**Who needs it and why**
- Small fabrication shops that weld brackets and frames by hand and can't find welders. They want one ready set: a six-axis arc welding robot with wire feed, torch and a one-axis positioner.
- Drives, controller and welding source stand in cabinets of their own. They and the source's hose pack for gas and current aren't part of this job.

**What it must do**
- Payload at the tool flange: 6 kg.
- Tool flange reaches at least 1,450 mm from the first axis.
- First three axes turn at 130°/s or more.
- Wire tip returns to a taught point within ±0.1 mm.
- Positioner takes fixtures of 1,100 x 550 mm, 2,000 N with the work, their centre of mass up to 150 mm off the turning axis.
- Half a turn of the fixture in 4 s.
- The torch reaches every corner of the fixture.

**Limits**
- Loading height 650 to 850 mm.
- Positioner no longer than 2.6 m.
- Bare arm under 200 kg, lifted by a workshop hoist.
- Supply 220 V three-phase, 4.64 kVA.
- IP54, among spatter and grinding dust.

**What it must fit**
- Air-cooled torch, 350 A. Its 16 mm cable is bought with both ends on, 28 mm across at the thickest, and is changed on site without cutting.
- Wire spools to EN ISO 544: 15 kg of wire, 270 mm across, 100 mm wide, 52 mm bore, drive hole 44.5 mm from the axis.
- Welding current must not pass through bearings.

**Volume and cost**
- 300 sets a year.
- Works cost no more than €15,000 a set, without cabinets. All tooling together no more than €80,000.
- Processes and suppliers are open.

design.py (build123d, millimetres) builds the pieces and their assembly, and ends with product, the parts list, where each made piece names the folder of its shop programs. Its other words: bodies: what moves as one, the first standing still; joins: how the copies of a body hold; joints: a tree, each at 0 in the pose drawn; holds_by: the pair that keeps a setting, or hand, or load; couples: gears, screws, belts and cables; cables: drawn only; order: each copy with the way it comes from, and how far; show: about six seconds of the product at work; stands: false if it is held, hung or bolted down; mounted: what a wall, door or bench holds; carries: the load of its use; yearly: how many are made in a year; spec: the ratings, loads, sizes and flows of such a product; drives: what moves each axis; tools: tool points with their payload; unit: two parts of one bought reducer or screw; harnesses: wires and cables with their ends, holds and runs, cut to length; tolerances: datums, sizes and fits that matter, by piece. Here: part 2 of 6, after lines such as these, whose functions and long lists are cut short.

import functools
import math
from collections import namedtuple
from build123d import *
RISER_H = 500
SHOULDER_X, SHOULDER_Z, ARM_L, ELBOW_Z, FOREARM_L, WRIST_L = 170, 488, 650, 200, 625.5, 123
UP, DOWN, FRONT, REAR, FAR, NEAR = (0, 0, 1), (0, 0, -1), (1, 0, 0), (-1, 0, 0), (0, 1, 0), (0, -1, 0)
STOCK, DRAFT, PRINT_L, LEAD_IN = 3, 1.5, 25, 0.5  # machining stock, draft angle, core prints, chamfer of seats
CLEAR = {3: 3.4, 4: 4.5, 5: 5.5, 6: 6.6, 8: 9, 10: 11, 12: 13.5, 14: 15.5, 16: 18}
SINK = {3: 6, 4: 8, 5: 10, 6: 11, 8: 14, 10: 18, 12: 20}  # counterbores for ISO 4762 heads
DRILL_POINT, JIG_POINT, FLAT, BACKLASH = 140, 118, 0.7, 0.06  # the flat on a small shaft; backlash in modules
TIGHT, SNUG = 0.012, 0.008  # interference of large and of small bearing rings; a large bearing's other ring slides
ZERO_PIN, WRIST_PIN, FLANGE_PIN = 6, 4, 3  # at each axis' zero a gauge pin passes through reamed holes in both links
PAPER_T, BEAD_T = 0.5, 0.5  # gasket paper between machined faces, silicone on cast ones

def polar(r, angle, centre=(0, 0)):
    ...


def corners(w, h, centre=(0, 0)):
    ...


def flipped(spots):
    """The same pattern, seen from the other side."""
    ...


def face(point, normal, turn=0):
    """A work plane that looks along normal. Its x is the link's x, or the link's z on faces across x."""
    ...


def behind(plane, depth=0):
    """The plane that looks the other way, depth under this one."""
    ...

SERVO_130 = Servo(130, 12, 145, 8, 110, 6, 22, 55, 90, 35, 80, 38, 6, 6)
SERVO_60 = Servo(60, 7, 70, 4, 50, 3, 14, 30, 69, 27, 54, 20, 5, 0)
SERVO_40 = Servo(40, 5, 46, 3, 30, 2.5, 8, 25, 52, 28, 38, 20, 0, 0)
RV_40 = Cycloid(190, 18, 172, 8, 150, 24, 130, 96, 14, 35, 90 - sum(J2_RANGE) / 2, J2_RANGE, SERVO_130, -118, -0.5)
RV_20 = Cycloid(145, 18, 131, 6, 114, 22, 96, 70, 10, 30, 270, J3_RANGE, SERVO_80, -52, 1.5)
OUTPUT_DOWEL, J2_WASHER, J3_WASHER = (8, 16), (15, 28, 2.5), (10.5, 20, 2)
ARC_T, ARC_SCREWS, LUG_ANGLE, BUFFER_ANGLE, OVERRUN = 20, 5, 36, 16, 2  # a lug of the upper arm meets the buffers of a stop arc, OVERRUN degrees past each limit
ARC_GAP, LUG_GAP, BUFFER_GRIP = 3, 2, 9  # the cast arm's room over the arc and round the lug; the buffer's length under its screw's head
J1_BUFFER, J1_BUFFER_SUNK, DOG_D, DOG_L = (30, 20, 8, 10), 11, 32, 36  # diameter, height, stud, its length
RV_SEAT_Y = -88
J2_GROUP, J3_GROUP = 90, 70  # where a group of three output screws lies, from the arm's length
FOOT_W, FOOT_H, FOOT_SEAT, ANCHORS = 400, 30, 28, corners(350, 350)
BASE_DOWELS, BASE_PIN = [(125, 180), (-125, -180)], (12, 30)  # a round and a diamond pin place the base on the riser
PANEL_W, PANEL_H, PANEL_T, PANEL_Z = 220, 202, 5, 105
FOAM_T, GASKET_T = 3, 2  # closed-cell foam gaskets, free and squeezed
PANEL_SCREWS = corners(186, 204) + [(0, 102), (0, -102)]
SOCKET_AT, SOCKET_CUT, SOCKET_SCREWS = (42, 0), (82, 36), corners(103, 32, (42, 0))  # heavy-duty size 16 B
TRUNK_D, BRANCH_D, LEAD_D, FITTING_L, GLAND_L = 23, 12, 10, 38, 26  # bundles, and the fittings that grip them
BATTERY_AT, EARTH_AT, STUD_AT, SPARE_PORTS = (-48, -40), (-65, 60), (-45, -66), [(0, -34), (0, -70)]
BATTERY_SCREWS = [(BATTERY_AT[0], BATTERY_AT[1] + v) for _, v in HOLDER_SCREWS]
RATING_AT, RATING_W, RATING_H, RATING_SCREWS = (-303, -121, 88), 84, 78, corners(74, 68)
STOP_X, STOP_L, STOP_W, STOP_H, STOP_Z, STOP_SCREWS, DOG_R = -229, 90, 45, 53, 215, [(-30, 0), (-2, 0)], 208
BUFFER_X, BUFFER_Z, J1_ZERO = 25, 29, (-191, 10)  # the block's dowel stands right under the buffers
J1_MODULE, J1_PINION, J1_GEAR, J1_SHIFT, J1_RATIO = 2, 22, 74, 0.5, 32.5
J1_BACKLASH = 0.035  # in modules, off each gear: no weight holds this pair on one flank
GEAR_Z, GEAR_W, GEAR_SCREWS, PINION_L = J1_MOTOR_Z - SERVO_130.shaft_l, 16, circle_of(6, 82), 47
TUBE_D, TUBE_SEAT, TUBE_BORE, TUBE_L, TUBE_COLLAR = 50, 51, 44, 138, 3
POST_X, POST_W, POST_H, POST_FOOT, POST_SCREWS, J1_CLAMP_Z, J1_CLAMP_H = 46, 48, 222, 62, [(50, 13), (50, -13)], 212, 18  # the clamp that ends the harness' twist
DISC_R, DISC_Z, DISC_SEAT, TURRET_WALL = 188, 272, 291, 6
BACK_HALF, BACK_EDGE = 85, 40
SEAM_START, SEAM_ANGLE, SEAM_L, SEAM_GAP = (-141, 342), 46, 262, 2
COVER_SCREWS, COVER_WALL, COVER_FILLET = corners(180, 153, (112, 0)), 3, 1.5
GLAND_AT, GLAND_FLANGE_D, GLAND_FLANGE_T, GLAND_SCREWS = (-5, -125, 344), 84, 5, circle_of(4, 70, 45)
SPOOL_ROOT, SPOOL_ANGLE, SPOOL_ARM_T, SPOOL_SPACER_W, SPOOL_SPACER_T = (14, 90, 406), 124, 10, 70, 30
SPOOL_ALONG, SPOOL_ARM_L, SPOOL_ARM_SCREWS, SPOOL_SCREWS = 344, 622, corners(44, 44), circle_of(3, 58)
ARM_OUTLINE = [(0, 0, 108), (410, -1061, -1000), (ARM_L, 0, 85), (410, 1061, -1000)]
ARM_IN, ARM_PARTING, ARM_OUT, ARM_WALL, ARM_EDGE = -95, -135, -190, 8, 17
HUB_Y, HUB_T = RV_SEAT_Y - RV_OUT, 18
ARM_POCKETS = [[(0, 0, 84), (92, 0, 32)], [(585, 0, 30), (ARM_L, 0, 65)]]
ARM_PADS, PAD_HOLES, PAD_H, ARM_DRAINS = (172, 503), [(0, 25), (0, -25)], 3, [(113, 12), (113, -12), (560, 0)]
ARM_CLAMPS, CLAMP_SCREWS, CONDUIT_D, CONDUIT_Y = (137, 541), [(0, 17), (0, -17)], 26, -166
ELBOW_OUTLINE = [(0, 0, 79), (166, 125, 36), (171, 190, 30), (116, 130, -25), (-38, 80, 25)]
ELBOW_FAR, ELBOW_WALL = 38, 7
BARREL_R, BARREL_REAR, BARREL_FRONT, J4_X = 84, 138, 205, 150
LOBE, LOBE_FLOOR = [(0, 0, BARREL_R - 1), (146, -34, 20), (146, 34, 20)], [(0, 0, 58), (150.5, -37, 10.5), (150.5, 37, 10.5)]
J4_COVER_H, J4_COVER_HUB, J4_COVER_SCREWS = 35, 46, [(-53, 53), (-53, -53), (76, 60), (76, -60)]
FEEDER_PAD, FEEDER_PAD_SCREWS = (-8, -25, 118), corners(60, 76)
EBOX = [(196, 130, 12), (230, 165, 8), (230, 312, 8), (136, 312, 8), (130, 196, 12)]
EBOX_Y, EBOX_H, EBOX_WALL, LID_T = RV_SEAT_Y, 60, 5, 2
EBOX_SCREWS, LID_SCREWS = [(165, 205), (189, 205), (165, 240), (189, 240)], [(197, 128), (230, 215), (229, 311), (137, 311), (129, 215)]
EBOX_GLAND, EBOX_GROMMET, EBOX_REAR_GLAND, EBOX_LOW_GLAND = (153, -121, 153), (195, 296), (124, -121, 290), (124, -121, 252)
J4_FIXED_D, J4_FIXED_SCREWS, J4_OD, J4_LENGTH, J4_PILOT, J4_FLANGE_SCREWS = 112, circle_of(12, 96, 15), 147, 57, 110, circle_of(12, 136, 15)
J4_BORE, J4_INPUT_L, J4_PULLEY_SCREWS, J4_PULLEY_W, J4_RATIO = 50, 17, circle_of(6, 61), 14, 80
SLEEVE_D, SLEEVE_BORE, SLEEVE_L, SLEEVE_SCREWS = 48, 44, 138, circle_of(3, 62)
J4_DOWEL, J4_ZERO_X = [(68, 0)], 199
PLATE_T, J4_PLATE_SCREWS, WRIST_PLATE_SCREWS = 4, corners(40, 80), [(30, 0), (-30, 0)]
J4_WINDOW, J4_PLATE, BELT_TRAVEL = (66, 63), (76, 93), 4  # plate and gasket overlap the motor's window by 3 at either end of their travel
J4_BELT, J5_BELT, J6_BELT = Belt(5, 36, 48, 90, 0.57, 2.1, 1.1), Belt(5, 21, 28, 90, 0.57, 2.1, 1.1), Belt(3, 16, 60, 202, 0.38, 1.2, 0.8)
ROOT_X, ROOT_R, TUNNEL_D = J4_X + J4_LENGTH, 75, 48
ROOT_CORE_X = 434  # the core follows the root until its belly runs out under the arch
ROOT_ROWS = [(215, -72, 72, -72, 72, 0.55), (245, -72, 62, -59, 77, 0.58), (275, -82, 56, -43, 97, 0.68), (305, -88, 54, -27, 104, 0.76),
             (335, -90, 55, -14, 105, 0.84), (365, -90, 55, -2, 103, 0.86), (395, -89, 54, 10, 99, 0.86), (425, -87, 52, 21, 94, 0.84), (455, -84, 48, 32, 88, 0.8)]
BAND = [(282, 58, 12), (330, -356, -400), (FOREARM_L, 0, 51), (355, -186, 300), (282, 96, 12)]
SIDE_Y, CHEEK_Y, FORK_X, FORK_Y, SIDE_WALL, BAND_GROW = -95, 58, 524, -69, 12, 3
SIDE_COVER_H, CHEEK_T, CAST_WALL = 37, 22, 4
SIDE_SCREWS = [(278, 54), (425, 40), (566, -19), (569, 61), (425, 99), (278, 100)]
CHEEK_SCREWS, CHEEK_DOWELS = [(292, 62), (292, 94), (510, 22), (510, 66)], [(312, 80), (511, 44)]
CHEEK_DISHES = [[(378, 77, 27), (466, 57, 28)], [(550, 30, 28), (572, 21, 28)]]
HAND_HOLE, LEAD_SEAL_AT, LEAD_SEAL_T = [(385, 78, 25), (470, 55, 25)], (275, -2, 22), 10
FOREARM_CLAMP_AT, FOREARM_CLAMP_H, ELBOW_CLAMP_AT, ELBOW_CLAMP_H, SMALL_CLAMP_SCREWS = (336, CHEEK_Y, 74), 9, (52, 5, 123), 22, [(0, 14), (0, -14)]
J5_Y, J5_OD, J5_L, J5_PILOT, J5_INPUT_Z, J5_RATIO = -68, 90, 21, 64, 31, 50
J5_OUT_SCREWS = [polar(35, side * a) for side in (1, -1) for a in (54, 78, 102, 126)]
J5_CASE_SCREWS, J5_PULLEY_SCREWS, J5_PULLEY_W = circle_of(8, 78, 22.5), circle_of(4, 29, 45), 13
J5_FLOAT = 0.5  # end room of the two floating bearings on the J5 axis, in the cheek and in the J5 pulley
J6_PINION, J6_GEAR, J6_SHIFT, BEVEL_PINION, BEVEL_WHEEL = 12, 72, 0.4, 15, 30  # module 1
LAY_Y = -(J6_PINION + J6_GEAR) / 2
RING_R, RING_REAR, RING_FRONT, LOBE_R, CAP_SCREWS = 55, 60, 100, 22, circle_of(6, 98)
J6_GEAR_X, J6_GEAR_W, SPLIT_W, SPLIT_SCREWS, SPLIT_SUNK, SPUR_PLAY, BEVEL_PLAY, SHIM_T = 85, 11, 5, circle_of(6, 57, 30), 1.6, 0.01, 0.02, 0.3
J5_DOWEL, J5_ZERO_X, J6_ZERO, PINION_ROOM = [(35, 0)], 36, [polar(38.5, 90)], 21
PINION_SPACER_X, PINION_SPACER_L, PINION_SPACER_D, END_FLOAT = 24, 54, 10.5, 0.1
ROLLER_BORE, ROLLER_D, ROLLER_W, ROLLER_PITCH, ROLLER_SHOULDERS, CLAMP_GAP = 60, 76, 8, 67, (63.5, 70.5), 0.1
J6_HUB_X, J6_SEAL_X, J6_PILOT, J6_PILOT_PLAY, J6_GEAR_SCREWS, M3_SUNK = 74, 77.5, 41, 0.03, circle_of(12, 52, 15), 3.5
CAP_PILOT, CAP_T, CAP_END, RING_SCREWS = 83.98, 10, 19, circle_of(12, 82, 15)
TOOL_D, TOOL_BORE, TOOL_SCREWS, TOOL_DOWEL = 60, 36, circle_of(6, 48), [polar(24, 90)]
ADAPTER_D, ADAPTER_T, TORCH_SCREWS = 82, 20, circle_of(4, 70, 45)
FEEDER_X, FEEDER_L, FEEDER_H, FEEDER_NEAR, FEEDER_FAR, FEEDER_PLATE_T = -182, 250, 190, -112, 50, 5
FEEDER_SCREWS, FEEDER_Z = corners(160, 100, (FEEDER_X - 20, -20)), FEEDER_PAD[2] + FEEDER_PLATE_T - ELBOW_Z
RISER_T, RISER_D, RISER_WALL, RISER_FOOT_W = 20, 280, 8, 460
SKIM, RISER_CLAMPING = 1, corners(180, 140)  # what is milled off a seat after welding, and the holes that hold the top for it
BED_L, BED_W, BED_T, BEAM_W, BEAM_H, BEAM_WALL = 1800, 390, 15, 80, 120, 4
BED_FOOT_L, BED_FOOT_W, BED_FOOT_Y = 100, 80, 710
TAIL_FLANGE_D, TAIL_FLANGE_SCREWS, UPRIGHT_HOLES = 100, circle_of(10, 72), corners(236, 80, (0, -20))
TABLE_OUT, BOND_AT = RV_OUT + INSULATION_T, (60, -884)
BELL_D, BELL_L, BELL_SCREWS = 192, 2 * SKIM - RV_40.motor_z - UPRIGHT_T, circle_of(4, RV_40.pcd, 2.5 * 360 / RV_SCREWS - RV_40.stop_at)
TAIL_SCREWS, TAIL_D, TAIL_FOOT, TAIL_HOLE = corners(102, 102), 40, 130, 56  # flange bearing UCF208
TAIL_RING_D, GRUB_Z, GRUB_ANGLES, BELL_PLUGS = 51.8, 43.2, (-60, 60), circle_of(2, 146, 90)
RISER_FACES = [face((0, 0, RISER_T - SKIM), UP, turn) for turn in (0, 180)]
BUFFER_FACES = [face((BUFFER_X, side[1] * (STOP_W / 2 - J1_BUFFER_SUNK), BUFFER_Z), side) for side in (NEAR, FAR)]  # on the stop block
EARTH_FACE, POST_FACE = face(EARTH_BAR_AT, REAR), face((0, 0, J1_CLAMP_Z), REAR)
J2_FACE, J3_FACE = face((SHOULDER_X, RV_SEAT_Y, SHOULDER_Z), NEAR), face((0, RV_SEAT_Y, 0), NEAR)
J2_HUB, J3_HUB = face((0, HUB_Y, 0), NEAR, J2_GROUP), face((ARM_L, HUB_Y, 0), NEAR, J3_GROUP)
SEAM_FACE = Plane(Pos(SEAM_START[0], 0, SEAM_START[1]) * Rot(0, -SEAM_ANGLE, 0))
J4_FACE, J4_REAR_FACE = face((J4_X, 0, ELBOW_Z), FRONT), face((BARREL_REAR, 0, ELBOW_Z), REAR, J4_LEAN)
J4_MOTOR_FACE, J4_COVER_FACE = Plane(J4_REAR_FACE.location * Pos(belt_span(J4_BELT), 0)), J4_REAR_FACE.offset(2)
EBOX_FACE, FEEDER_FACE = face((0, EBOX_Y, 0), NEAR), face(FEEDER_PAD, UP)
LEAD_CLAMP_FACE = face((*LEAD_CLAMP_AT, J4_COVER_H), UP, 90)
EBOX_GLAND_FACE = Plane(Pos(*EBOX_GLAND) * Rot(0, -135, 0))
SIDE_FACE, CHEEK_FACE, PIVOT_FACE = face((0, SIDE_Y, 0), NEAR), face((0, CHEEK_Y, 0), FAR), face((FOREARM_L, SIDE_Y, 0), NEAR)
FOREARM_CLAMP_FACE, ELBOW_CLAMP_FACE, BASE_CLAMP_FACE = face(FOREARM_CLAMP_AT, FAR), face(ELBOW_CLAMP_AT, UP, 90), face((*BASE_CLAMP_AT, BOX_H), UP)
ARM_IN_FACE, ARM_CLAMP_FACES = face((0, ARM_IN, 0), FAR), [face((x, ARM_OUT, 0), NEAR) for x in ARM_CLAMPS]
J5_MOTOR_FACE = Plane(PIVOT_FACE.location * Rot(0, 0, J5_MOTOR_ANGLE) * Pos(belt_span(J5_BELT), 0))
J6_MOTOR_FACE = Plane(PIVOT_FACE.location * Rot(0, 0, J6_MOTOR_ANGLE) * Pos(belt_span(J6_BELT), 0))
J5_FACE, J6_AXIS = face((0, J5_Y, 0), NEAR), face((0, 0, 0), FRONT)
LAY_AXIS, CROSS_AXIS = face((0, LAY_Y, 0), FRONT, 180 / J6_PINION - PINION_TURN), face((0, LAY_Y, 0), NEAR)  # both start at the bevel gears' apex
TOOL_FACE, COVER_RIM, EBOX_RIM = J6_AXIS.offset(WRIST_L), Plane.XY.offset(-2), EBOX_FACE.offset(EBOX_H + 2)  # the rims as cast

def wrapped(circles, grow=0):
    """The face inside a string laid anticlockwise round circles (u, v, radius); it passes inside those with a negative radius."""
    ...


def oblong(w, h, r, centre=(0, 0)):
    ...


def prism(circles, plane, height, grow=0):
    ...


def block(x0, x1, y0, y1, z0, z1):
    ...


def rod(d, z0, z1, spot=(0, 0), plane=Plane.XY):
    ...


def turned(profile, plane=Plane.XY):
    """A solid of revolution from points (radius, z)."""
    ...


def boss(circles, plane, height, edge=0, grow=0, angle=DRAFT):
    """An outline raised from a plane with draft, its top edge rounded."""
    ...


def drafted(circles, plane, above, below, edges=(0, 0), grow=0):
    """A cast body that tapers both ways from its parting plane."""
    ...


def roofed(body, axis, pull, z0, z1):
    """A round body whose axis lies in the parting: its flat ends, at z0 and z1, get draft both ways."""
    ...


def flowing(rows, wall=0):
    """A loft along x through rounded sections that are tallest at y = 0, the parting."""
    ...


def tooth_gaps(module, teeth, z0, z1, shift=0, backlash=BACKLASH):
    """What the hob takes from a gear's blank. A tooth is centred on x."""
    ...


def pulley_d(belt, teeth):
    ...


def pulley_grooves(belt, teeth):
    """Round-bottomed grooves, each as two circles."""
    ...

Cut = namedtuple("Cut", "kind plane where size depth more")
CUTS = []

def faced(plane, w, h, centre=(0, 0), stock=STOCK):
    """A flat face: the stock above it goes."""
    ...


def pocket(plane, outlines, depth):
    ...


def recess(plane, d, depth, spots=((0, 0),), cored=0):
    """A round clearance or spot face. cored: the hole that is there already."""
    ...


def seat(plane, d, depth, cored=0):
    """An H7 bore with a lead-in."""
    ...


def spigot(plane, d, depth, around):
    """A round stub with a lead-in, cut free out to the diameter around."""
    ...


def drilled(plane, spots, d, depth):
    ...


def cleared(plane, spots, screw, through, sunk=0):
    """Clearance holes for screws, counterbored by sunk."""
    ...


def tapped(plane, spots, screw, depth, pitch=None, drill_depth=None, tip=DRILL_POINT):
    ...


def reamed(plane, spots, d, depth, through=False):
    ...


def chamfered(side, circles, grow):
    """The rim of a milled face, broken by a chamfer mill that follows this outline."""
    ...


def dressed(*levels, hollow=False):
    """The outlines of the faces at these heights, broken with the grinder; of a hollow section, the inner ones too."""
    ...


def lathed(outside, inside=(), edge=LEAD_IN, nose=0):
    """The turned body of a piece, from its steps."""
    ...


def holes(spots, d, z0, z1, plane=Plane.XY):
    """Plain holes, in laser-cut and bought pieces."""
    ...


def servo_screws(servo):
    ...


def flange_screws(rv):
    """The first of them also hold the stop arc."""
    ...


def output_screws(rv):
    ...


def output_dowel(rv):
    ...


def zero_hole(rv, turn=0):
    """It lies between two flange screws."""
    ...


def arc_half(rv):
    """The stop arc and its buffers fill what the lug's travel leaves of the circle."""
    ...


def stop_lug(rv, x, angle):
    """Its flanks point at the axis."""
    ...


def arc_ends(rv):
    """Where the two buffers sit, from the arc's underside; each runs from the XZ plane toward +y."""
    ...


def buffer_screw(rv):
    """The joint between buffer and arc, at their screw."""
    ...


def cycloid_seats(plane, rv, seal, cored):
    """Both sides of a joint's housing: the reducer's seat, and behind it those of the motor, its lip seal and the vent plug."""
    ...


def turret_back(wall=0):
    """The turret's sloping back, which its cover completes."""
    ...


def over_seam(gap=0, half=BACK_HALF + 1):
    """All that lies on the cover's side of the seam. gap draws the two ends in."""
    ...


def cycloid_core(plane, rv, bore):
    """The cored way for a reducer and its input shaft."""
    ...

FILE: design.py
def turret_cover_form(wall=0):
    """The moulded cover's outside, or with a wall its inside; z = 0 is the seam's slope."""
    with BuildPart() as form:
        add(SEAM_FACE.location.inverse() * turret_back(wall))
        add(boss(oblong(2 * SEAM_L, 2 * (BACK_HALF - wall) - 0.6, 10, (SEAM_L / 2, 0)), Plane.XY, 120, angle=1.2), mode=Mode.INTERSECT)
        floors = [face((u, math.copysign(BACK_HALF - 4, v), COVER_WALL - 2 * wall), UP, math.copysign(90, v)) for u, v in COVER_SCREWS]
        add([boss([(0, 0, 11 + wall)], floor, 120, angle=-1) for floor in floors], mode=Mode.SUBTRACT)  # the screws' pockets
        fillet(form.edges(Select.NEW).filter_by_position(Axis.Z, COVER_WALL + 1, 120), COVER_FILLET)
        if not wall:
            round_floors = form.edges().filter_by_position(Axis.Z, COVER_WALL - 0.01, COVER_WALL + 0.01)
            fillet(round_floors.filter_by(GeomType.LINE, reverse=True), COVER_FILLET)
    return form.part


def make_turret_cover():
    with BuildPart() as cover:
        add(turret_cover_form())
        add(turret_cover_form(COVER_WALL), mode=Mode.SUBTRACT)
        add(SEAM_FACE.location.inverse() * over_seam(SEAM_GAP), mode=Mode.INTERSECT)
        holes(COVER_SCREWS, CLEAR[5], 0, COVER_WALL)
    return cover.part


def make_turret_cover_seal():
    with BuildPart() as bead:
        add(turret_back(0.5) - turret_back(TURRET_WALL))
        add([prism([(u, v, 7)], SEAM_FACE, BEAD_T) for u, v in COVER_SCREWS])
        add(over_seam() - Pos(SEAM_FACE.z_dir * BEAD_T) * over_seam(SEAM_GAP), mode=Mode.INTERSECT)
        holes(COVER_SCREWS, CLEAR[5], 0, BEAD_T, SEAM_FACE)
    return bead.part


@functools.cache
def arm_outside():
    with BuildPart() as body:
        add(drafted(ARM_OUTLINE, face((0, ARM_PARTING, 0), NEAR), ARM_PARTING - ARM_OUT, ARM_IN - ARM_PARTING, (ARM_EDGE, 6)))
        add([boss([(0, 20, 21), (0, -20, 21)], face((x, ARM_OUT + 2, 0), NEAR), PAD_H + 4, angle=8) for x in ARM_PADS])
        for x, rv, end in ((0, RV_40, 180), (ARM_L, RV_20, 0)):  # skirts over the reducers
            floor = RV_SEAT_Y - rv.flange - ARC_T - ARC_GAP
            add(boss([(x, 0, rv.od / 2 + 3.5)], face((0, ARM_IN + 1, 0), NEAR), ARM_IN + 1 - floor, 3, angle=2), mode=Mode.SUBTRACT)
            hub, web = (x, 0, rv.body / 2), (*polar(rv.body / 2, end, (x, 0)), rv.body / 7)
            add([boss([pad], face((0, floor - 1, 0), FAR), HUB_Y + 5 - floor, angle=20) for pad in (hub, web)])
            add(boss(stop_lug(rv, x, end), face((0, floor - 1, 0), FAR), ARC_T + ARC_GAP - LUG_GAP + 1, angle=1.1))  # stop lug
    return body.part


@functools.cache
def arm_room():
    with BuildPart() as room:
        add(drafted(ARM_OUTLINE, face((0, ARM_PARTING, 0), NEAR), ARM_PARTING - ARM_OUT - ARM_WALL, ARM_IN - ARM_PARTING - ARM_WALL, (9, 5), -ARM_WALL))
        holes([(0, 0)], 216, 0, 200, Plane.XZ)
        holes([(ARM_L, 0)], 170, 0, 200, Plane.XZ)
        add([drafted(outline, face((0, ARM_OUT + 1, 0), NEAR), PRINT_L, HUB_Y - HUB_T - ARM_OUT - 3, (0, 4)) for outline in ARM_POCKETS])
    return room.part


def make_upper_arm():
    with BuildPart() as arm:
        add(arm_outside())
        add(arm_room(), mode=Mode.SUBTRACT)
        drilled(ARM_IN_FACE, ARM_DRAINS, 6, ARM_WALL + 2)
        for hub, rv, group in ((J2_HUB, RV_40, J2_GROUP), (J3_HUB, RV_20, J3_GROUP)):
            seat(face(hub.origin, FAR).offset(4), rv.out_d, 4)
            recess(hub.offset(HUB_T + 3), rv.out_pcd + 2 * rv.out_screw + 4, 3)
            cleared(hub.offset(HUB_T), output_screws(rv), rv.out_screw, HUB_T)
            tapped(hub.offset(HUB_T), [(0, 0)], 10, HUB_T + 3, pitch=1)
            reamed(behind(hub), flipped(output_dowel(rv)), OUTPUT_DOWEL[0], 9)
            reamed(hub.offset(HUB_T + 3), zero_hole(rv, -90 - group), ZERO_PIN, HUB_T + 8)
        for x in ARM_PADS:
            faced(face((x, ARM_OUT - PAD_H, 0), NEAR), 46, 86, stock=2)
            tapped(face((x, ARM_OUT - PAD_H, 0), NEAR), PAD_HOLES, 6, 14)
        pocket(face((2 - ARM_OUTLINE[0][2], ARM_IN, 0), FAR), [oblong(24, 70, 10, (-12, 0))], ARM_IN - ARM_PARTING + 1)  # a flat where the gate was
        for side in ARM_CLAMP_FACES:
            cleared(side, CLAMP_SCREWS, 5, ARM_WALL)
    return arm.part


@functools.cache
def elbow_outside():
    barrel = face((0, 0, ELBOW_Z), FRONT)
    with BuildPart() as body:
        add(drafted(ELBOW_OUTLINE, Plane.XZ, 86, ELBOW_FAR, (12, 20)))
        add(boss([(0, 0, 75.5)], J3_FACE.offset(-16), 16 + STOCK))
        add(roofed(rod(2 * BARREL_R, BARREL_REAR - 5, BARREL_FRONT + 5, plane=barrel), barrel, FAR, BARREL_REAR - 4, BARREL_FRONT + STOCK + 0.2))
        add(prism(LOBE, J4_REAR_FACE.offset(8), -26) & drafted(oblong(23, 340, 5, (BARREL_REAR + 4.5, 240)), Plane.XZ, 140, 140))
        add(boss(oblong(46, 66, 10, (177, 222)), face((0, -55, 0), NEAR), -55 - EBOX_Y + STOCK))
        add(drafted(oblong(84, 44, 6, (FEEDER_PAD[0], FEEDER_PAD[2] - 18)), Plane.XZ, 73, 23, (3, 3)))
    return body.part


def j3_core():
    """The way for the reducer, and the well in which the motor sits."""
    return cycloid_core(J3_FACE, RV_20, 38).fuse(drafted([(0, 0, 66)], face((0, 0, 0), FAR), ELBOW_FAR + PRINT_L, RV_20.motor_z - RV_SEAT_Y - STOCK, (0, 4)))


@functools.cache
def elbow_room():
    barrel = face((0, 0, ELBOW_Z), FRONT)
    with BuildPart() as room:
        add(drafted(ELBOW_OUTLINE, Plane.XZ, 86 - ELBOW_WALL, ELBOW_FAR - ELBOW_WALL, (6, 13), -ELBOW_WALL))
        holes([(0, 0)], 150, -50, 100, Plane.XZ)
        add([block(100, J4_X + 9, -90, 90, ELBOW_Z - BARREL_R, 300), block(100, 220, -90, 90, 140, 300), block(-80, 30, -90, 90, 94, 120)], mode=Mode.SUBTRACT)
        add(turned([(0, BARREL_REAR - PRINT_L - 2), (33, BARREL_REAR - PRINT_L), (33, J4_X + 3), (72, J4_X + 3), (76, J4_X + 7), (76, BARREL_FRONT + PRINT_L),
                    (0, BARREL_FRONT + PRINT_L + 4)], barrel))
        add(turned([(0, -38), (18, -38), (18, PRINT_L), (0, PRINT_L + 2)], face((FEEDER_PAD[0], 0, FEEDER_PAD[2]), UP)))  # core hole, under the feeder plate
        add(prism(LOBE, J4_COVER_FACE, 8, 3))  # the belt cover's seat
    return room.part


def make_elbow_housing():
    with BuildPart() as elbow:
        add(elbow_outside())
        add([elbow_room(), j3_core()], mode=Mode.SUBTRACT)
        faced(face((BARREL_FRONT, 0, ELBOW_Z), FRONT), 176, 172, stock=4)
        seat(J4_FACE.offset(3), J4_FIXED_D, 3, cored=64)
        recess(J4_FACE, 72, 18, cored=64)
        pocket(J4_COVER_FACE, [LOBE_FLOOR], 2)
        faced(face((1.5 - ELBOW_OUTLINE[0][2], -15, 0), REAR, 90), 100, 40, stock=5)  # a flat where the gate was
        cleared(behind(J4_FACE, J4_X - BARREL_REAR), J4_FIXED_SCREWS, 5, J4_X - BARREL_REAR)
        pocket(J4_MOTOR_FACE, [oblong(*J4_WINDOW, 6)], 17)
        tapped(J4_MOTOR_FACE, J4_PLATE_SCREWS, 5, 19)
        tapped(J4_COVER_FACE, J4_COVER_SCREWS, 4, 9.5)
        faced(J3_FACE, 156, 156)
        cycloid_seats(J3_FACE, RV_20, seal=47, cored=36)
        faced(EBOX_FACE, 50, 70, (177, 222))
        tapped(EBOX_FACE, EBOX_SCREWS, 5, 10)
        faced(FEEDER_FACE.rotated((0, 0, 90)), 104, 90, stock=4)
        tapped(FEEDER_FACE, FEEDER_PAD_SCREWS, 8, 17)
        reamed(face((J4_ZERO_X, BARREL_R, ELBOW_Z), FAR), [(0, 0)], WRIST_PIN, 9)
    return elbow.part


def cover_room(outline, height, edge, screws):
    """The inside of a dished cover that is open toward -z, with a column inside the wall for each screw."""
    with BuildPart() as room:
        add(drafted(outline, COVER_RIM, height + 2 - CAST_WALL, PRINT_L / 2, (edge, 0), -CAST_WALL))
        add([boss([(*spot, 6.5)], Plane.XY.offset(height), -height - PRINT_L) for spot in screws], mode=Mode.SUBTRACT)
    return room.part


@functools.cache
def j4_cover_outside():
    with BuildPart() as body:
        add(boss(LOBE, COVER_RIM, J4_COVER_H + 2, 10))
        add(boss([(0, 0, 40)], Plane.XY.offset(J4_COVER_H - 1), J4_COVER_HUB - J4_COVER_H + 3, angle=5))
        fillet(body.edges(Select.NEW), 5)
    return body.part


def j4_cover_room():
    with BuildPart() as room:
        add(cover_room(LOBE, J4_COVER_H, 6, J4_COVER_SCREWS))
        add(boss([(0, 0, SLEEVE_D / 2 - 2)], Plane.XY.offset(J4_COVER_H - 5), 30))
    return room.part


def make_j4_belt_cover():
    with BuildPart() as cover:
        add(j4_cover_outside())
        add(j4_cover_room(), mode=Mode.SUBTRACT)
        faced(behind(Plane.XY), 260, 172, (44, 0), stock=2)
        hub = Plane.XY.offset(J4_COVER_HUB)
        faced(hub, 82, 82, stock=2)
        seat(hub, SLEEVE_D, 16, cored=40)
        tapped(hub, SLEEVE_SCREWS, 4, 9)
        recess(Plane.XY.offset(J4_COVER_H), SINK[4], J4_COVER_H - 22, J4_COVER_SCREWS)
        cleared(behind(Plane.XY), flipped(J4_COVER_SCREWS), 4, 22)
        cleared(LEAD_CLAMP_FACE, SMALL_CLAMP_SCREWS, 4, CAST_WALL)
    return cover.part


@functools.cache
def elbow_box_room():
    with BuildPart() as room:
        add(drafted(EBOX, EBOX_RIM, PRINT_L / 2, EBOX_H + 2 - EBOX_WALL, grow=-EBOX_WALL))
        add([boss([(*spot, 10)], EBOX_FACE, EBOX_H + PRINT_L) for spot in LID_SCREWS], mode=Mode.SUBTRACT)
    return room.part


@functools.cache
def elbow_box_outside():
    with BuildPart() as body:
        add(boss(EBOX, EBOX_RIM, -EBOX_H - 4))
        add(boss(oblong(54, 9, 3), face((EBOX_GLAND[0] + 1, EBOX_RIM.origin.Y, EBOX_GLAND[2] + 1), NEAR, -45), -EBOX_H - 4))
        add(boss(oblong(10, 72, 3, (EBOX_REAR_GLAND[0] + 2, EBOX_REAR_GLAND[2] - 18)), EBOX_RIM, -EBOX_H - 4))
    return body.part


def make_elbow_box():
    with BuildPart() as box:
        add(elbow_box_outside())
        add(elbow_box_room(), mode=Mode.SUBTRACT)
        faced(EBOX_FACE.offset(EBOX_H), 130, 210, (178, 219))
        tapped(EBOX_FACE.offset(EBOX_H), LID_SCREWS, 4, 9)
        faced(behind(EBOX_FACE), 130, 210, (178, -219), stock=2)
        cleared(behind(EBOX_FACE), flipped(EBOX_SCREWS), 5, EBOX_WALL)
        drilled(behind(EBOX_FACE), flipped([EBOX_GROMMET]), 20, EBOX_WALL + 1)
        faced(EBOX_GLAND_FACE, 64, 74)
        tapped(EBOX_GLAND_FACE, [(0, 0)], 32, 12, pitch=1.5)
        faced(face(EBOX_REAR_GLAND, REAR, 90), 74, 80, (0, 18))
        tapped(face(EBOX_LOW_GLAND, REAR), [(0, 0)], 20, 14, pitch=1.5)
        tapped(face(EBOX_REAR_GLAND, REAR), [(0, 0)], 25, 14, pitch=1.5)
    return box.part


def fork_gap():
    """The room in which the wrist swings."""
    return prism(oblong(200, 200, 14, (FORK_X + 100, FORK_Y + 100)), Plane.XY.offset(-80), 200)


@functools.cache
def forearm_outside():
    with BuildPart() as body:
        add(drafted(BAND, Plane.XZ, STOCK - SIDE_Y, CHEEK_Y + STOCK, grow=BAND_GROW))
        add(flowing(ROOT_ROWS))
        add(turned([(0, ROOT_X - 6), (ROOT_R, ROOT_X - STOCK), (ROOT_R, ROOT_X + 14), (ROOT_R - 2, ROOT_X + 17), (50, ROOT_X + 32), (0, ROOT_X + 32)], face((0, 0, 0), FRONT, 45)))
        add(fork_gap(), mode=Mode.SUBTRACT)
    return body.part


@functools.cache
def forearm_room():
    axis = face((0, 0, 0), FRONT, 45)
    with BuildPart() as room:
        add(drafted(BAND, Plane.XZ, -SIDE_Y - SIDE_WALL, CHEEK_Y - SIDE_WALL, (3, 3), -2.5))
        add(block(FORK_X - 26, 700, -100, 100, -100, 150), mode=Mode.SUBTRACT)
        add(flowing(ROOT_ROWS, 7) & block(ROOT_X + 20, ROOT_CORE_X, SIDE_Y + SIDE_WALL + 4, CHEEK_Y - SIDE_WALL - 4, -100, 150))
        # the torch cable's tunnel, with its wall; it opens downward in front of the root's flange
        add([turned([(0, ROOT_X), (30, ROOT_X), (30, 440), (23, 450), (23, FORK_X), (0, FORK_X)], axis), block(276, 360, -29, 29, -70, 0)], mode=Mode.SUBTRACT)
        add(prism(oblong(96, TUNNEL_D - 1, 12, (330, 0)), Plane.XY, -60))
        add(turned([(0, ROOT_X - PRINT_L - 2), (TUNNEL_D / 2, ROOT_X - PRINT_L), (TUNNEL_D / 2, 380), (17, 440), (17, FORK_X + 10), (0, FORK_X + 10)], axis))
        add(prism([(250, 14, 14), (285, 14, 14), (305, 48, 14), (280, 48, 14)], Plane.XZ.offset(-11), 26))  # way for the wrist motors' leads
        add(boss(HAND_HOLE, face((0, CHEEK_Y - SIDE_WALL - 4, 0), NEAR), -SIDE_WALL - PRINT_L))  # hand hole for their plugs
    return room.part

def make_forearm():
    with BuildPart() as forearm:
        add(forearm_outside())
        add(forearm_room(), mode=Mode.SUBTRACT)
        faced(SIDE_FACE, 420, 180, (473, 31))
        chamfered(SIDE_FACE, BAND, BAND_GROW + SIDE_Y * math.tan(math.radians(DRAFT)))
        tapped(SIDE_FACE, SIDE_SCREWS, 4, 9)
        for motor in (J5_MOTOR_FACE, J6_MOTOR_FACE):
            pocket(motor, [oblong(47, 42, 4)], SIDE_WALL + 1)
            tapped(motor, WRIST_PLATE_SCREWS, 4, 9)
        cleared(PIVOT_FACE, J5_CASE_SCREWS, 4, 7)
        faced(face((397, CHEEK_Y, 52), FAR, 90), 136, 270)
        chamfered(CHEEK_FACE, [(u, -v, r) for u, v, r in BAND[::-1]], BAND_GROW - CHEEK_Y * math.tan(math.radians(DRAFT)))
        tapped(CHEEK_FACE, flipped(CHEEK_SCREWS), 6, 15)
        cleared(FOREARM_CLAMP_FACE, SMALL_CLAMP_SCREWS, 4, SIDE_WALL, sunk=5)
        reamed(CHEEK_FACE, flipped(CHEEK_DOWELS), 6, 8)
        recess(face((FOREARM_L, FORK_Y, 0), FAR), J5_OD + 2, FORK_Y - J5_Y + J5_L)
        seat(face((FOREARM_L, J5_Y - J5_L, 0), FAR), J5_PILOT, 6.5)
        root = face((ROOT_X, 0, 0), REAR)
        faced(root, 156, 156, stock=6)
        seat(root, J4_PILOT, 7, cored=TUNNEL_D - 2)
        recess(root.offset(-7), SLEEVE_D + 4, 19, cored=TUNNEL_D - 2)
        tapped(root, J4_FLANGE_SCREWS, 5, 10)
        reamed(root, J4_DOWEL, 5, 7)
    return forearm.part


@functools.cache
def forearm_cover_outside():
    return boss(BAND, COVER_RIM, SIDE_COVER_H + 2, 7)


def forearm_cover_room():
    return cover_room(BAND, SIDE_COVER_H, 3, SIDE_SCREWS)


def make_forearm_cover():
    with BuildPart() as cover:
        add(forearm_cover_outside())
        add(forearm_cover_room(), mode=Mode.SUBTRACT)
        faced(behind(Plane.XY), 420, 180, (473, -31), stock=2)
        cleared(behind(Plane.XY), flipped(SIDE_SCREWS), 4, 9)
        recess(Plane.XY.offset(SIDE_COVER_H), SINK[4], SIDE_COVER_H - 9, SIDE_SCREWS)
    return cover.part


@functools.cache
def cheek_outside():
    return boss(BAND, behind(CHEEK_FACE, 2), -CHEEK_T - 2, 10, 1)


def cheek_dishes():
    return [drafted(dish, behind(CHEEK_FACE, 2), PRINT_L / 2, CHEEK_T - 4, (0, 5)) for dish in CHEEK_DISHES]


def make_forearm_cheek():
    depth = 8 - PAPER_T + J5_FLOAT
    with BuildPart() as cheek:
        add(cheek_outside())
        add(cheek_dishes(), mode=Mode.SUBTRACT)
        inner = behind(CHEEK_FACE)
        faced(inner, 420, 180, (473, 31), stock=2)
        seat(face((FOREARM_L, CHEEK_Y, 0), NEAR), 32, depth)  # bearing 6804
        recess(face((FOREARM_L, CHEEK_Y + depth, 0), NEAR), 28, 2)
        reamed(inner, [(FOREARM_L + J5_ZERO_X, 0)], WRIST_PIN, CHEEK_T + 1, through=True)
        reamed(inner, CHEEK_DOWELS, 6, 9)
        cleared(inner, CHEEK_SCREWS, 6, CHEEK_T - 8)
        recess(CHEEK_FACE.offset(CHEEK_T), SINK[6], 8, flipped(CHEEK_SCREWS))
    return cheek.part


@functools.cache
def wrist_outside():
    with BuildPart() as ring:
        add(turned([(0, RING_REAR - 2), (RING_R, RING_REAR + 1), (RING_R, RING_FRONT + 2), (0, RING_FRONT + 6)], J6_AXIS))
        fillet(ring.edges().filter_by(GeomType.CIRCLE).sort_by(Axis.X)[0], 10)
    with BuildPart() as body:
        add(ring.part)
        add(turned([(0, -LOBE_R - 3), (LOBE_R, -LOBE_R - 2), (LOBE_R, RING_FRONT - 22), (10, RING_FRONT - 4), (0, RING_FRONT - 4)], LAY_AXIS))
        add(roofed(rod(J5_OD, -12, 6, plane=J5_FACE), J5_FACE, UP, -11, 4.5))
        add(drafted([(2, 46, 8), (50, 16, -22), (82, 30, 10), (76, 45, 8)], Plane.XY, LOBE_R - 2, LOBE_R - 2, (5, 5)))
        add(turned([(0, 35), (LOBE_R - 2, 36), (LOBE_R, 38), (LOBE_R, 55), (14, 56), (14, 68), (0, 69)], face((0, 0, 0), FAR)))
    return body.part


def wrist_room():
    return turned([(0, RING_REAR - PRINT_L - 1), (20, RING_REAR - PRINT_L), (20, 87), (36, 87), (36, RING_FRONT + PRINT_L), (0, RING_FRONT + PRINT_L + 2)], J6_AXIS)


def make_wrist_housing():
    with BuildPart() as wrist:
        add(wrist_outside())
        add(wrist_room(), mode=Mode.SUBTRACT)
        front = J6_AXIS.offset(RING_FRONT)
        faced(front, 116, 120, stock=4)
        seat(front, 84, 15.5, cored=38)
        recess(LAY_AXIS.offset(RING_FRONT), PINION_ROOM, 15.5)
        seat(J6_AXIS.offset(84.5), 55, 84.5 - J6_SEAL_X, cored=38)  # lip seal 45 x 55 x 5
        recess(J6_AXIS.offset(J6_SEAL_X), 47, J6_SEAL_X - RING_REAR + 3, cored=38)
        seat(LAY_AXIS.offset(84.5), 19 - SNUG, 6.5 + END_FLOAT)  # bearing 698
        drilled(LAY_AXIS.offset(78), [(0, 0)], 13, 56)
        tapped(front, CAP_SCREWS, 4, 10)
        rear = face((-LOBE_R, LAY_Y, 0), REAR)
        recess(rear.offset(24), 36, 24)
        seat(rear, 34, LOBE_R + 19)  # the bevel gears' room, shut by a sealing cap
        seat(rear.offset(-LOBE_R - 19), 16, 5, cored=13)  # bearing 688
        faced(J5_FACE.offset(2), 96, 96)
        spigot(J5_FACE.offset(2), 29.96, 2, J5_OD + 4)
        seat(J5_FACE.offset(2), 19, 6)  # bearing 698
        drilled(J5_FACE.offset(-4), [(0, 0)], 17.5, 10)
        cleared(J5_FACE, J5_OUT_SCREWS, 4, 11)
        for side in (UP, DOWN):  # lands for the heads of the J5 screws
            pocket(face((0, J5_Y + 16, side[2] * 46), side), [oblong(100, 16, 6)], 22.5)
        faced(face((0, 66, 0), FAR), 32, 32)
        spigot(face((0, 66, 0), FAR), 20, 7, 34)
        spigot(face((0, 59, 0), FAR), 23.5, 2.5, 34)
        reamed(J5_FACE, J5_DOWEL, 4, 6)
        recess(face((J5_ZERO_X, 55, 0), FAR), 10, 2.5)
        reamed(face((J5_ZERO_X, 52.5, 0), FAR), [(0, 0)], WRIST_PIN, 7)
    return wrist.part


# ======== Turned, hobbed and milled pieces

def make_j1_centre_gear():
    tip = J1_MODULE * (J1_GEAR + 1.9 - 2 * J1_SHIFT)
    with BuildPart() as gear:
        lathed([(tip, 0, GEAR_W), (65, GEAR_W, 18), (60 + TIGHT, 18, 28)], [(66, 0, 4), (TUBE_D + 2, 4, 28)])
        cleared(Plane.XY.offset(GEAR_W), GEAR_SCREWS, 6, GEAR_W, sunk=6.5)
        add(tooth_gaps(J1_MODULE, J1_GEAR, 0, GEAR_W, -J1_SHIFT, J1_BACKLASH), mode=Mode.SUBTRACT)
    return gear.part


def make_j1_pinion():
    with BuildPart() as pinion:
        lathed([(J1_MODULE * (J1_PINION + 2 + 2 * J1_SHIFT), 0, GEAR_W + 2), (36, GEAR_W + 2, PINION_L)], [(SERVO_130.shaft, 0, PINION_L)])
        add(keyway(SERVO_130, 0, PINION_L), mode=Mode.SUBTRACT)
        add(tooth_gaps(J1_MODULE, J1_PINION, 0, GEAR_W + 2, J1_SHIFT, J1_BACKLASH), mode=Mode.SUBTRACT)
    return pinion.part


def keyway(servo, z0, z1):
    """DIN 6885, in the hub."""
    return block(0, servo.shaft / 2 + servo.key / 2 - 0.2, -servo.key / 2, servo.key / 2, z0, z1)


def make_cable_tube():
    with BuildPart() as tube:
        lathed([(TUBE_D - 0.04, -TUBE_L, -12), (TUBE_SEAT + 0.09, -12, 0), (TUBE_SEAT + 2.5, 0, TUBE_COLLAR)], [(TUBE_BORE, -TUBE_L, TUBE_COLLAR)], edge=0.8, nose=4)
    return tube.part


def make_stop_block():
    with BuildPart() as stop:
        add(prism(oblong(STOP_L, STOP_W, 2), Plane.XY, STOP_H))
        cleared(Plane.XY.offset(STOP_H), STOP_SCREWS, 12, STOP_H, sunk=13)
        reamed(Plane.XY.offset(STOP_H), [(J1_ZERO[0] - STOP_X, J1_ZERO[1])], ZERO_PIN, 8)
        reamed(behind(Plane.XY), [(BUFFER_X, 0)], 16, 15)
        for side in BUFFER_FACES:
            recess(side.offset(J1_BUFFER_SUNK), J1_BUFFER[0] + 5, J1_BUFFER_SUNK)
        tapped(BUFFER_FACES[0], [(0, 0)], J1_BUFFER[2], STOP_W - 2 * J1_BUFFER_SUNK + 3)
    return stop.part


def make_dog_sleeve():
    with BuildPart() as sleeve:
        lathed([(DOG_D, 0, DOG_L)], [(16.2, 0, DOG_L)])
    return sleeve.part


def make_spool_spacer():  # sets the spool arm outside the sweep of the J3 motor
    with BuildPart() as spacer:
        add(prism(oblong(SPOOL_SPACER_W, SPOOL_SPACER_W, 2), Plane.XY, SPOOL_SPACER_T))
        cleared(Plane.XY.offset(SPOOL_SPACER_T), SPOOL_ARM_SCREWS, 8, SPOOL_SPACER_T)
    return spacer.part


def make_j4_pulley():
    with BuildPart() as pulley:
        lathed([(pulley_d(J4_BELT, J4_BELT.large), 0, J4_PULLEY_W)], [(J4_BORE + 3, 0, 2.5), (J4_BORE, 2.5, J4_PULLEY_W)])
        cleared(Plane.XY.offset(J4_PULLEY_W), J4_PULLEY_SCREWS, 4, J4_PULLEY_W)
        pocket(Plane.XY.offset(J4_PULLEY_W), pulley_grooves(J4_BELT, J4_BELT.large), J4_PULLEY_W - 2.5)
    return pulley.part


def make_j5_pulley():
    floor = J5_PULLEY_W - 6 - J5_FLOAT
    with BuildPart() as pulley:
        lathed([(pulley_d(J5_BELT, J5_BELT.large), 0, J5_PULLEY_W)], [(16, 0, floor), (19, floor, J5_PULLEY_W)], edge=0.3)  # bearing 698
        cleared(Plane.XY.offset(J5_PULLEY_W), J5_PULLEY_SCREWS, 3, J5_PULLEY_W, sunk=3.5)
        pocket(Plane.XY.offset(J5_PULLEY_W), pulley_grooves(J5_BELT, J5_BELT.large), J5_PULLEY_W - 2.3)
    return pulley.part


def make_guide_sleeve():
    with BuildPart() as sleeve:
        lathed([(SLEEVE_D - 0.2, -SLEEVE_L, 0), (74, 0, 6)], [(SLEEVE_BORE, -SLEEVE_L, 6)], edge=1.5)
        cleared(Plane.XY.offset(6), SLEEVE_SCREWS, 4, 6)
    return sleeve.part


def make_j6_hollow_gear():
    """The J6 wheel's front half, with the journal for the crossed roller bearing; z runs along J6 from the wrist centre."""
    tip, back, front, end = J6_GEAR + 2 - 2 * J6_SHIFT, J6_GEAR_X + SPLIT_W, J6_GEAR_X + J6_GEAR_W, RING_FRONT + ROLLER_W - CLAMP_GAP
    with BuildPart() as gear:
        lathed([(45, J6_HUB_X, back), (tip, back, front), (ROLLER_SHOULDERS[0], front, RING_FRONT), (ROLLER_BORE, RING_FRONT, end)],
               [(TOOL_BORE, J6_HUB_X, end - 3.5), (J6_PILOT, end - 3.5, end)], nose=2)
        cleared(face((0, 0, back), DOWN), J6_GEAR_SCREWS, 3, end - back, sunk=M3_SUNK)
        tapped(face((0, 0, back), DOWN), SPLIT_SCREWS, 3, 5.5)
        add(tooth_gaps(1, J6_GEAR, back, front, -J6_SHIFT), mode=Mode.SUBTRACT)
    return gear.part


def make_tool_flange():
    """Screwed to the hollow gear from behind, it clamps the bearing's inner ring."""
    back = RING_FRONT + ROLLER_W
    with BuildPart() as flange:
        lathed([(J6_PILOT - J6_PILOT_PLAY, back - 3, back), (ROLLER_SHOULDERS[0], back, back + 3), (TOOL_D, back + 3, WRIST_L)], [(TOOL_BORE, back - 3, WRIST_L)], edge=0.3)
        tapped(Plane.XY.offset(WRIST_L), TOOL_SCREWS, 4, 9)
        reamed(Plane.XY.offset(WRIST_L), TOOL_DOWEL, 4, 6)
        tapped(face((0, 0, back), DOWN), J6_GEAR_SCREWS, 3, 7)
    return flange.part


def make_j6_split_gear():
    with BuildPart() as gear:
        lathed([(J6_GEAR + 2 - 2 * J6_SHIFT, 0, SPLIT_W)], [(45, 0, SPLIT_W)], edge=0.3)
        cleared(behind(Plane.XY), SPLIT_SCREWS, 3, SPLIT_W, sunk=SPLIT_SUNK)
        add(tooth_gaps(1, J6_GEAR, 0, SPLIT_W, -J6_SHIFT), mode=Mode.SUBTRACT)
    return gear.part


def flat(end, d, length):
    """A flat on a shaft's end, on the side of x."""
    pocket(end, [oblong(10, 18, 4.5, (d / 2 - FLAT + 5, 0))], length)


def make_j6_pinion_shaft():
    with BuildPart() as shaft:
        lathed([(8 + SNUG, 9.5, 84), (10, 84, J6_GEAR_X), (J6_PINION + 2 + 2 * J6_SHIFT, J6_GEAR_X, J6_GEAR_X + J6_GEAR_W)], edge=0.3)
        tapped(face((0, 0, 9.5), DOWN), [(0, 0)], 4, 9)
        flat(face((0, 0, 9.5), DOWN), 8, 9)
        add(tooth_gaps(1, J6_PINION, J6_GEAR_X, J6_GEAR_X + J6_GEAR_W, J6_SHIFT), mode=Mode.SUBTRACT)
    return shaft.part


def make_pinion_spacer():
    with BuildPart() as spacer:
        lathed([(PINION_SPACER_D, 0, PINION_SPACER_L)], edge=0.1)
        drilled(Plane.XY.offset(PINION_SPACER_L), [(0, 0)], 8.2, PINION_SPACER_L + 0.5)
    return spacer.part


def make_j6_cross_shaft():
    with BuildPart() as shaft:
        lathed([(6, 11, 22), (8, 22, 28), (10, 28, 64), (8, 64, 77.5)], edge=0.3)
        flat(face((0, 0, 11), DOWN), 6, 10.5)
        tapped(Plane.XY.offset(77.5), [(0, 0)], 4, 9)
        flat(Plane.XY.offset(77.5), 8, 7)
    return shaft.part


def make_wrist_cap():
    """The housing of the crossed roller bearing; of steel, so that its fit holds when the wrist is warm."""
    with BuildPart() as cap:
        lathed([(CAP_PILOT, -3, 0), (2 * RING_R, 0, CAP_T)], [(ROLLER_SHOULDERS[1], -3, 0), (ROLLER_D, 0, CAP_T)], edge=0.4)
        cleared(Plane.XY.offset(CAP_T), CAP_SCREWS, 4, CAP_T, sunk=5)
        tapped(Plane.XY.offset(CAP_T), RING_SCREWS, 3, 7.5)
    return cap.part


def make_j6_clamp_ring():
    """Clamps the bearing's outer ring, and holds lip seal 60 x 72 x 7."""
    with BuildPart() as ring:
        lathed([(ROLLER_D - 0.05, ROLLER_W, CAP_T + CLAMP_GAP), (90, CAP_T + CLAMP_GAP, CAP_END)], [(ROLLER_SHOULDERS[1], ROLLER_W, CAP_END - 7), (72, CAP_END - 7, CAP_END)], edge=0.3)
        cleared(Plane.XY.offset(CAP_END), RING_SCREWS, 3, CAP_END - CAP_T, sunk=M3_SUNK)
        reamed(Plane.XY.offset(CAP_END), J6_ZERO, FLANGE_PIN, 5)
    return ring.part


def make_torch_adapter():
    with BuildPart() as adapter:
        lathed([(ADAPTER_D, -3, ADAPTER_T)], [(TOOL_D + 0.05, -3, 0), (TOOL_BORE, 0, ADAPTER_T)], edge=0.8)
        cleared(Plane.XY.offset(ADAPTER_T), TOOL_SCREWS, 4, ADAPTER_T, sunk=7)
        tapped(Plane.XY.offset(ADAPTER_T), TORCH_SCREWS, 5, 12)
        reamed(behind(Plane.XY), flipped(TOOL_DOWEL), 4, 5)
        reamed(Plane.XY.offset(ADAPTER_T), J6_ZERO, FLANGE_PIN, ADAPTER_T + 4, through=True)
    return adapter.part


def make_motor_bell():
    with BuildPart() as bell:
        lathed([(RV_40.body - 0.05, -3, 0), (BELL_D, 0, BELL_L)], [(142, -3, 60), (44, 60, BELL_L - 17), (52, BELL_L - 17, BELL_L - 7), (SERVO_130.pilot, BELL_L - 7, BELL_L)])
        back = Plane.XY.offset(BELL_L)
        cleared(back, BELL_SCREWS, 8, BELL_L, sunk=9)
        tapped(back, servo_screws(SERVO_130), 8, 15)
        tapped(back, BELL_PLUGS, 10, 10, pitch=1)  # grease fill and vent
        drilled(back, BELL_PLUGS, 9, 40)
    return bell.part


def make_tail_shaft():
    with BuildPart() as shaft:
        lathed([(TAIL_D - 0.02, -137, TABLE_OUT - 25), (TAIL_FLANGE_D - 0.04, TABLE_OUT - 25, TABLE_OUT)], edge=1)
        tapped(Plane.XY.offset(TABLE_OUT), TAIL_FLANGE_SCREWS, 8, 17)
    return shaft.part


# ======== Laser-cut, bent and sawn pieces

def plate(outline, thickness, *patterns, cut_outs=()):
    """A laser-cut blank. patterns: (spots, diameter)."""
    with BuildPart() as blank:
        with BuildSketch():
            add(wrapped(outline))
            for spots, d in patterns:
                with Locations(*spots):
                    Circle(d / 2, mode=Mode.SUBTRACT)
            for window in cut_outs:
                add(wrapped(window), mode=Mode.SUBTRACT)
        extrude(amount=thickness)
    CUTS.append(Cut("blank", Plane.XY, blank.faces().sort_by(Axis.Z)[0], None, thickness, {}))
    return blank.part


def slots(spots, d, travel):
    return [[(u - travel / 2, v, d / 2), (u + travel / 2, v, d / 2)] for u, v in spots]


def box_tube(w, h, wall, length):
    with BuildPart() as tube:
        with BuildSketch():
            RectangleRounded(w, h, 2 * wall)
            RectangleRounded(w - 2 * wall, h - 2 * wall, wall, mode=Mode.SUBTRACT)
        extrude(amount=length)
    return tube.part


def round_tube(d, wall, length):
    with BuildPart() as tube:
        with BuildSketch():
            Circle(d / 2)
            Circle(d / 2 - wall, mode=Mode.SUBTRACT)
        extrude(amount=length)
    return tube.part


def ring_part(rv, start, end):
    """A laser-cut part of the ring that lies on a reducer's flange."""
    inner, outer = rv.pcd - rv.od / 2, rv.od / 2
    with BuildPart() as blank:
        with BuildSketch() as outline:
            with BuildLine():
                for r in (inner, outer):
                    CenterArc((0, 0), r, start, end - start)
                for angle in (start, end):
                    Line(polar(inner, angle), polar(outer, angle))
            make_face()
            fillet(outline.vertices(), 1)
        extrude(amount=ARC_T, dir=UP)
    CUTS.append(Cut("blank", Plane.XY, blank.faces().sort_by(Axis.Z)[0], None, ARC_T, {}))
    return blank.part


def stop_arc(rv):
    with BuildPart() as arc:
        add(ring_part(rv, rv.stop_at - arc_half(rv), rv.stop_at + arc_half(rv)))
        cleared(Plane.XY.offset(ARC_T), flange_screws(rv)[:ARC_SCREWS], rv.screw, ARC_T, sunk=rv.screw)
        cleared(Plane.XY.offset(ARC_T), zero_hole(rv), ZERO_PIN, ARC_T)
        for end in arc_ends(rv):
            tapped(Plane(end * buffer_screw(rv).location), [(0, 0)], 3, 8)
    return arc.part


def make_j2_stop_arc():
    return stop_arc(RV_40)


def make_j3_stop_arc():
    return stop_arc(RV_20)


def stop_buffer(rv):
    """A block of acetal, screwed to the arc's end; the screw's head lies deep under the face that the lug meets."""
    length = math.ceil(rv.od / 2 * math.tan(math.radians(BUFFER_ANGLE)))
    with BuildPart() as pad:
        add(ring_part(rv, 0, BUFFER_ANGLE))
        cleared(buffer_screw(rv).offset(length), [(0, 0)], 3, length, sunk=length - BUFFER_GRIP)
    return pad.part


def make_j2_buffer():
    return stop_buffer(RV_40)


def make_j3_buffer():
    return stop_buffer(RV_20)


def make_harness_post():
    with BuildPart() as post:
        with BuildSketch(Plane.XZ) as section:
            Polygon((0, 0), (POST_FOOT, 0), (POST_FOOT, PLATE_T), (PLATE_T, PLATE_T), (PLATE_T, POST_H), (0, POST_H), align=None)
            for corner, r in ((0, 2 * PLATE_T), (PLATE_T, PLATE_T)):
                fillet(section.vertices().sort_by_distance((corner, corner))[0], r)
        extrude(amount=POST_W / 2, both=True)
        holes(POST_SCREWS, CLEAR[6], 0, PLATE_T)
        holes(CLAMP_SCREWS, CLEAR[5], -PLATE_T, 0, POST_FACE)
    return post.part


def make_connector_plate():
    with BuildPart() as panel:
        add(plate(oblong(PANEL_H, PANEL_W, 8), PANEL_T, (PANEL_SCREWS, CLEAR[5]), (BATTERY_SCREWS, CLEAR[4]), cut_outs=[oblong(*SOCKET_CUT, 3, SOCKET_AT)]))
        tapped(Plane.XY.offset(PANEL_T), SOCKET_SCREWS, 4, PANEL_T + 2)
        tapped(Plane.XY.offset(PANEL_T), [EARTH_AT], 5, PANEL_T + 2)
        tapped(Plane.XY.offset(PANEL_T), [STUD_AT], 6, PANEL_T + 2)
        tapped(Plane.XY.offset(PANEL_T), SPARE_PORTS, 10, PANEL_T + 2, pitch=1)
    return panel.part


def make_connector_gasket():
    return plate(oblong(PANEL_H, PANEL_W, 8), FOAM_T, (PANEL_SCREWS, CLEAR[5]), cut_outs=[oblong(PANEL_H - 32, PANEL_W - 32, 10)])


def make_rating_plate():
    return plate(oblong(RATING_W, RATING_H, 4), 1, (RATING_SCREWS, CLEAR[3]))


def make_gland_flange():
    with BuildPart() as flange:
        add(plate([(0, 0, GLAND_FLANGE_D / 2)], GLAND_FLANGE_T, (GLAND_SCREWS, CLEAR[4]), ([(0, 0)], 28)))
        tapped(Plane.XY.offset(GLAND_FLANGE_T), [(0, 0)], 32, GLAND_FLANGE_T + 3, pitch=1.5)
    return flange.part


def make_elbow_box_lid():
    return plate(EBOX, LID_T, (LID_SCREWS, CLEAR[4]))


def make_lid_gasket():
    return plate(EBOX, FOAM_T, (LID_SCREWS, CLEAR[4]))


def rim_gasket(outline, screws, thickness):
    """Follows the rim of a dished cover, and its screw columns."""
    with BuildPart() as gasket:
        with BuildSketch():
            add(wrapped(outline))
        extrude(amount=thickness)
        with BuildSketch() as window:
            add(wrapped(outline, -CAST_WALL - 1))
            with Locations(*screws):
                Circle(6.5, mode=Mode.SUBTRACT)
            fillet([v for v in window.vertices() if any(abs(math.dist((v.X, v.Y), spot) - 6.5) < 0.001 for spot in screws)], 1)
        extrude(amount=thickness, mode=Mode.SUBTRACT)
        holes(screws, CLEAR[4], 0, thickness)
    CUTS.append(Cut("blank", Plane.XY, gasket.faces().sort_by(Axis.Z)[0], None, thickness, {}))
    return gasket.part


def make_forearm_gasket():
    return rim_gasket(BAND, SIDE_SCREWS, PAPER_T)


def make_j4_cover_seal():
    return rim_gasket(LOBE, J4_COVER_SCREWS, BEAD_T)


def make_cheek_gasket():
    with BuildPart() as gasket:
        with BuildSketch() as outline:
            add(wrapped(BAND))
            split(bisect_by=Plane.YZ.offset(FORK_X), keep=Keep.BOTTOM)
            fillet(outline.vertices().group_by(Axis.X)[-1], 2)
            add(wrapped(HAND_HOLE), mode=Mode.SUBTRACT)
        extrude(amount=PAPER_T)
        holes(CHEEK_SCREWS + CHEEK_DOWELS, CLEAR[6], 0, PAPER_T)
    CUTS.append(Cut("blank", Plane.XY, gasket.faces().sort_by(Axis.Z)[0], None, PAPER_T, {}))
    return gasket.part


def make_lead_seal():  # a foam plug round the wrist's leads, set in silicone where they leave the tunnel
    return plate(oblong(76, 32, 1), LEAD_SEAL_T, cut_outs=slots([(0, 0)], BRANCH_D + 1, 12))


def motor_plate(servo, w, h, screws, screw):
    """The slots set the belt's tension."""
    with BuildPart() as carrier:
        add(plate(oblong(w, h, 10), PLATE_T, ([(0, 0)], servo.pilot + 0.3), cut_outs=slots(screws, CLEAR[screw], BELT_TRAVEL)))
        tapped(Plane.XY.offset(PLATE_T), servo_screws(servo), servo.screw, PLATE_T + 2)
    return carrier.part


def make_j4_motor_plate():
    return motor_plate(SERVO_60, *J4_PLATE, J4_PLATE_SCREWS, 5)


def make_j4_motor_gasket():  # seals the plate to the housing and to the motor's flange
    return plate(oblong(*J4_PLATE, 10), PAPER_T, ([(0, 0)], SERVO_60.pilot + 0.5), (servo_screws(SERVO_60), CLEAR[4]), cut_outs=slots(J4_PLATE_SCREWS, CLEAR[5], BELT_TRAVEL))


def make_wrist_motor_plate():
    return motor_plate(SERVO_40, 76, 44, WRIST_PLATE_SCREWS, 4)


def make_spool_arm():
    outline = [(-30, -32, 8), (SPOOL_ALONG, 0, 42), (SPOOL_ALONG + 170, -217, -200), (SPOOL_ARM_L, 0, 16), (SPOOL_ALONG + 170, 217, -200), (SPOOL_ALONG, 0, 42), (-30, 32, 8)]
    hub = [(SPOOL_ALONG + u, v) for u, v in SPOOL_SCREWS]
    with BuildPart() as arm:
        add(plate(outline, SPOOL_ARM_T, (SPOOL_ARM_SCREWS + hub + [(SPOOL_ARM_L, 0)], CLEAR[8])))
        dressed(0, SPOOL_ARM_T)
    return arm.part


def make_feeder_plate():
    pad = [(FEEDER_PAD[0] + u, FEEDER_PAD[1] + v) for u, v in FEEDER_PAD_SCREWS]
    outline = [(-310, -108, 8), (-62, -108, 8), (64, -62, 10), (64, 16, 10), (-62, 98, 8), (-310, 98, 8)]
    clamp = [(ELBOW_CLAMP_AT[0] + v, ELBOW_CLAMP_AT[1]) for _, v in SMALL_CLAMP_SCREWS]
    with BuildPart() as bracket:
        add(plate(outline, FEEDER_PLATE_T, (pad + FEEDER_SCREWS, CLEAR[8]), (clamp, CLEAR[4])))
        dressed(0, FEEDER_PLATE_T)
    return bracket.part


def make_riser_foot():
    with BuildPart() as foot:
        add(plate(oblong(RISER_FOOT_W, RISER_FOOT_W, 25), RISER_T, (corners(RISER_FOOT_W - 70, RISER_FOOT_W - 70), 22)))
        dressed(0, RISER_T)
    return foot.part


def make_riser_tube():
    return round_tube(RISER_D, RISER_WALL, RISER_H + SKIM - 2 * RISER_T)

def make_riser_top():
    with BuildPart() as top:
        add(plate(oblong(FOOT_W, FOOT_W, 25), RISER_T, ([(0, 0)], 120)))
        tapped(Plane.XY.offset(RISER_T), ANCHORS, 16, RISER_T + 4)
        cleared(Plane.XY.offset(RISER_T), RISER_CLAMPING, 6, RISER_T)
        for half in RISER_FACES:
            faced(half, FOOT_W, FOOT_W / 2 + 6, (0, -FOOT_W / 4), stock=SKIM)
        reamed(Plane.XY.offset(RISER_T - SKIM), BASE_DOWELS, 12, RISER_T)
        dressed(0, RISER_T - SKIM)
    return top.part


def make_bed_beam():
    with BuildPart() as beam:
        add(box_tube(BEAM_W, BEAM_H, BEAM_WALL, BED_L))
        dressed(0, BED_L, hollow=True)
    return beam.part


def make_bed_foot():
    return plate(oblong(BED_FOOT_L, BED_FOOT_W, 5, (BED_FOOT_L / 2, 0)), BED_T, ([(BED_FOOT_L - 35, 0)], CLEAR[16]))
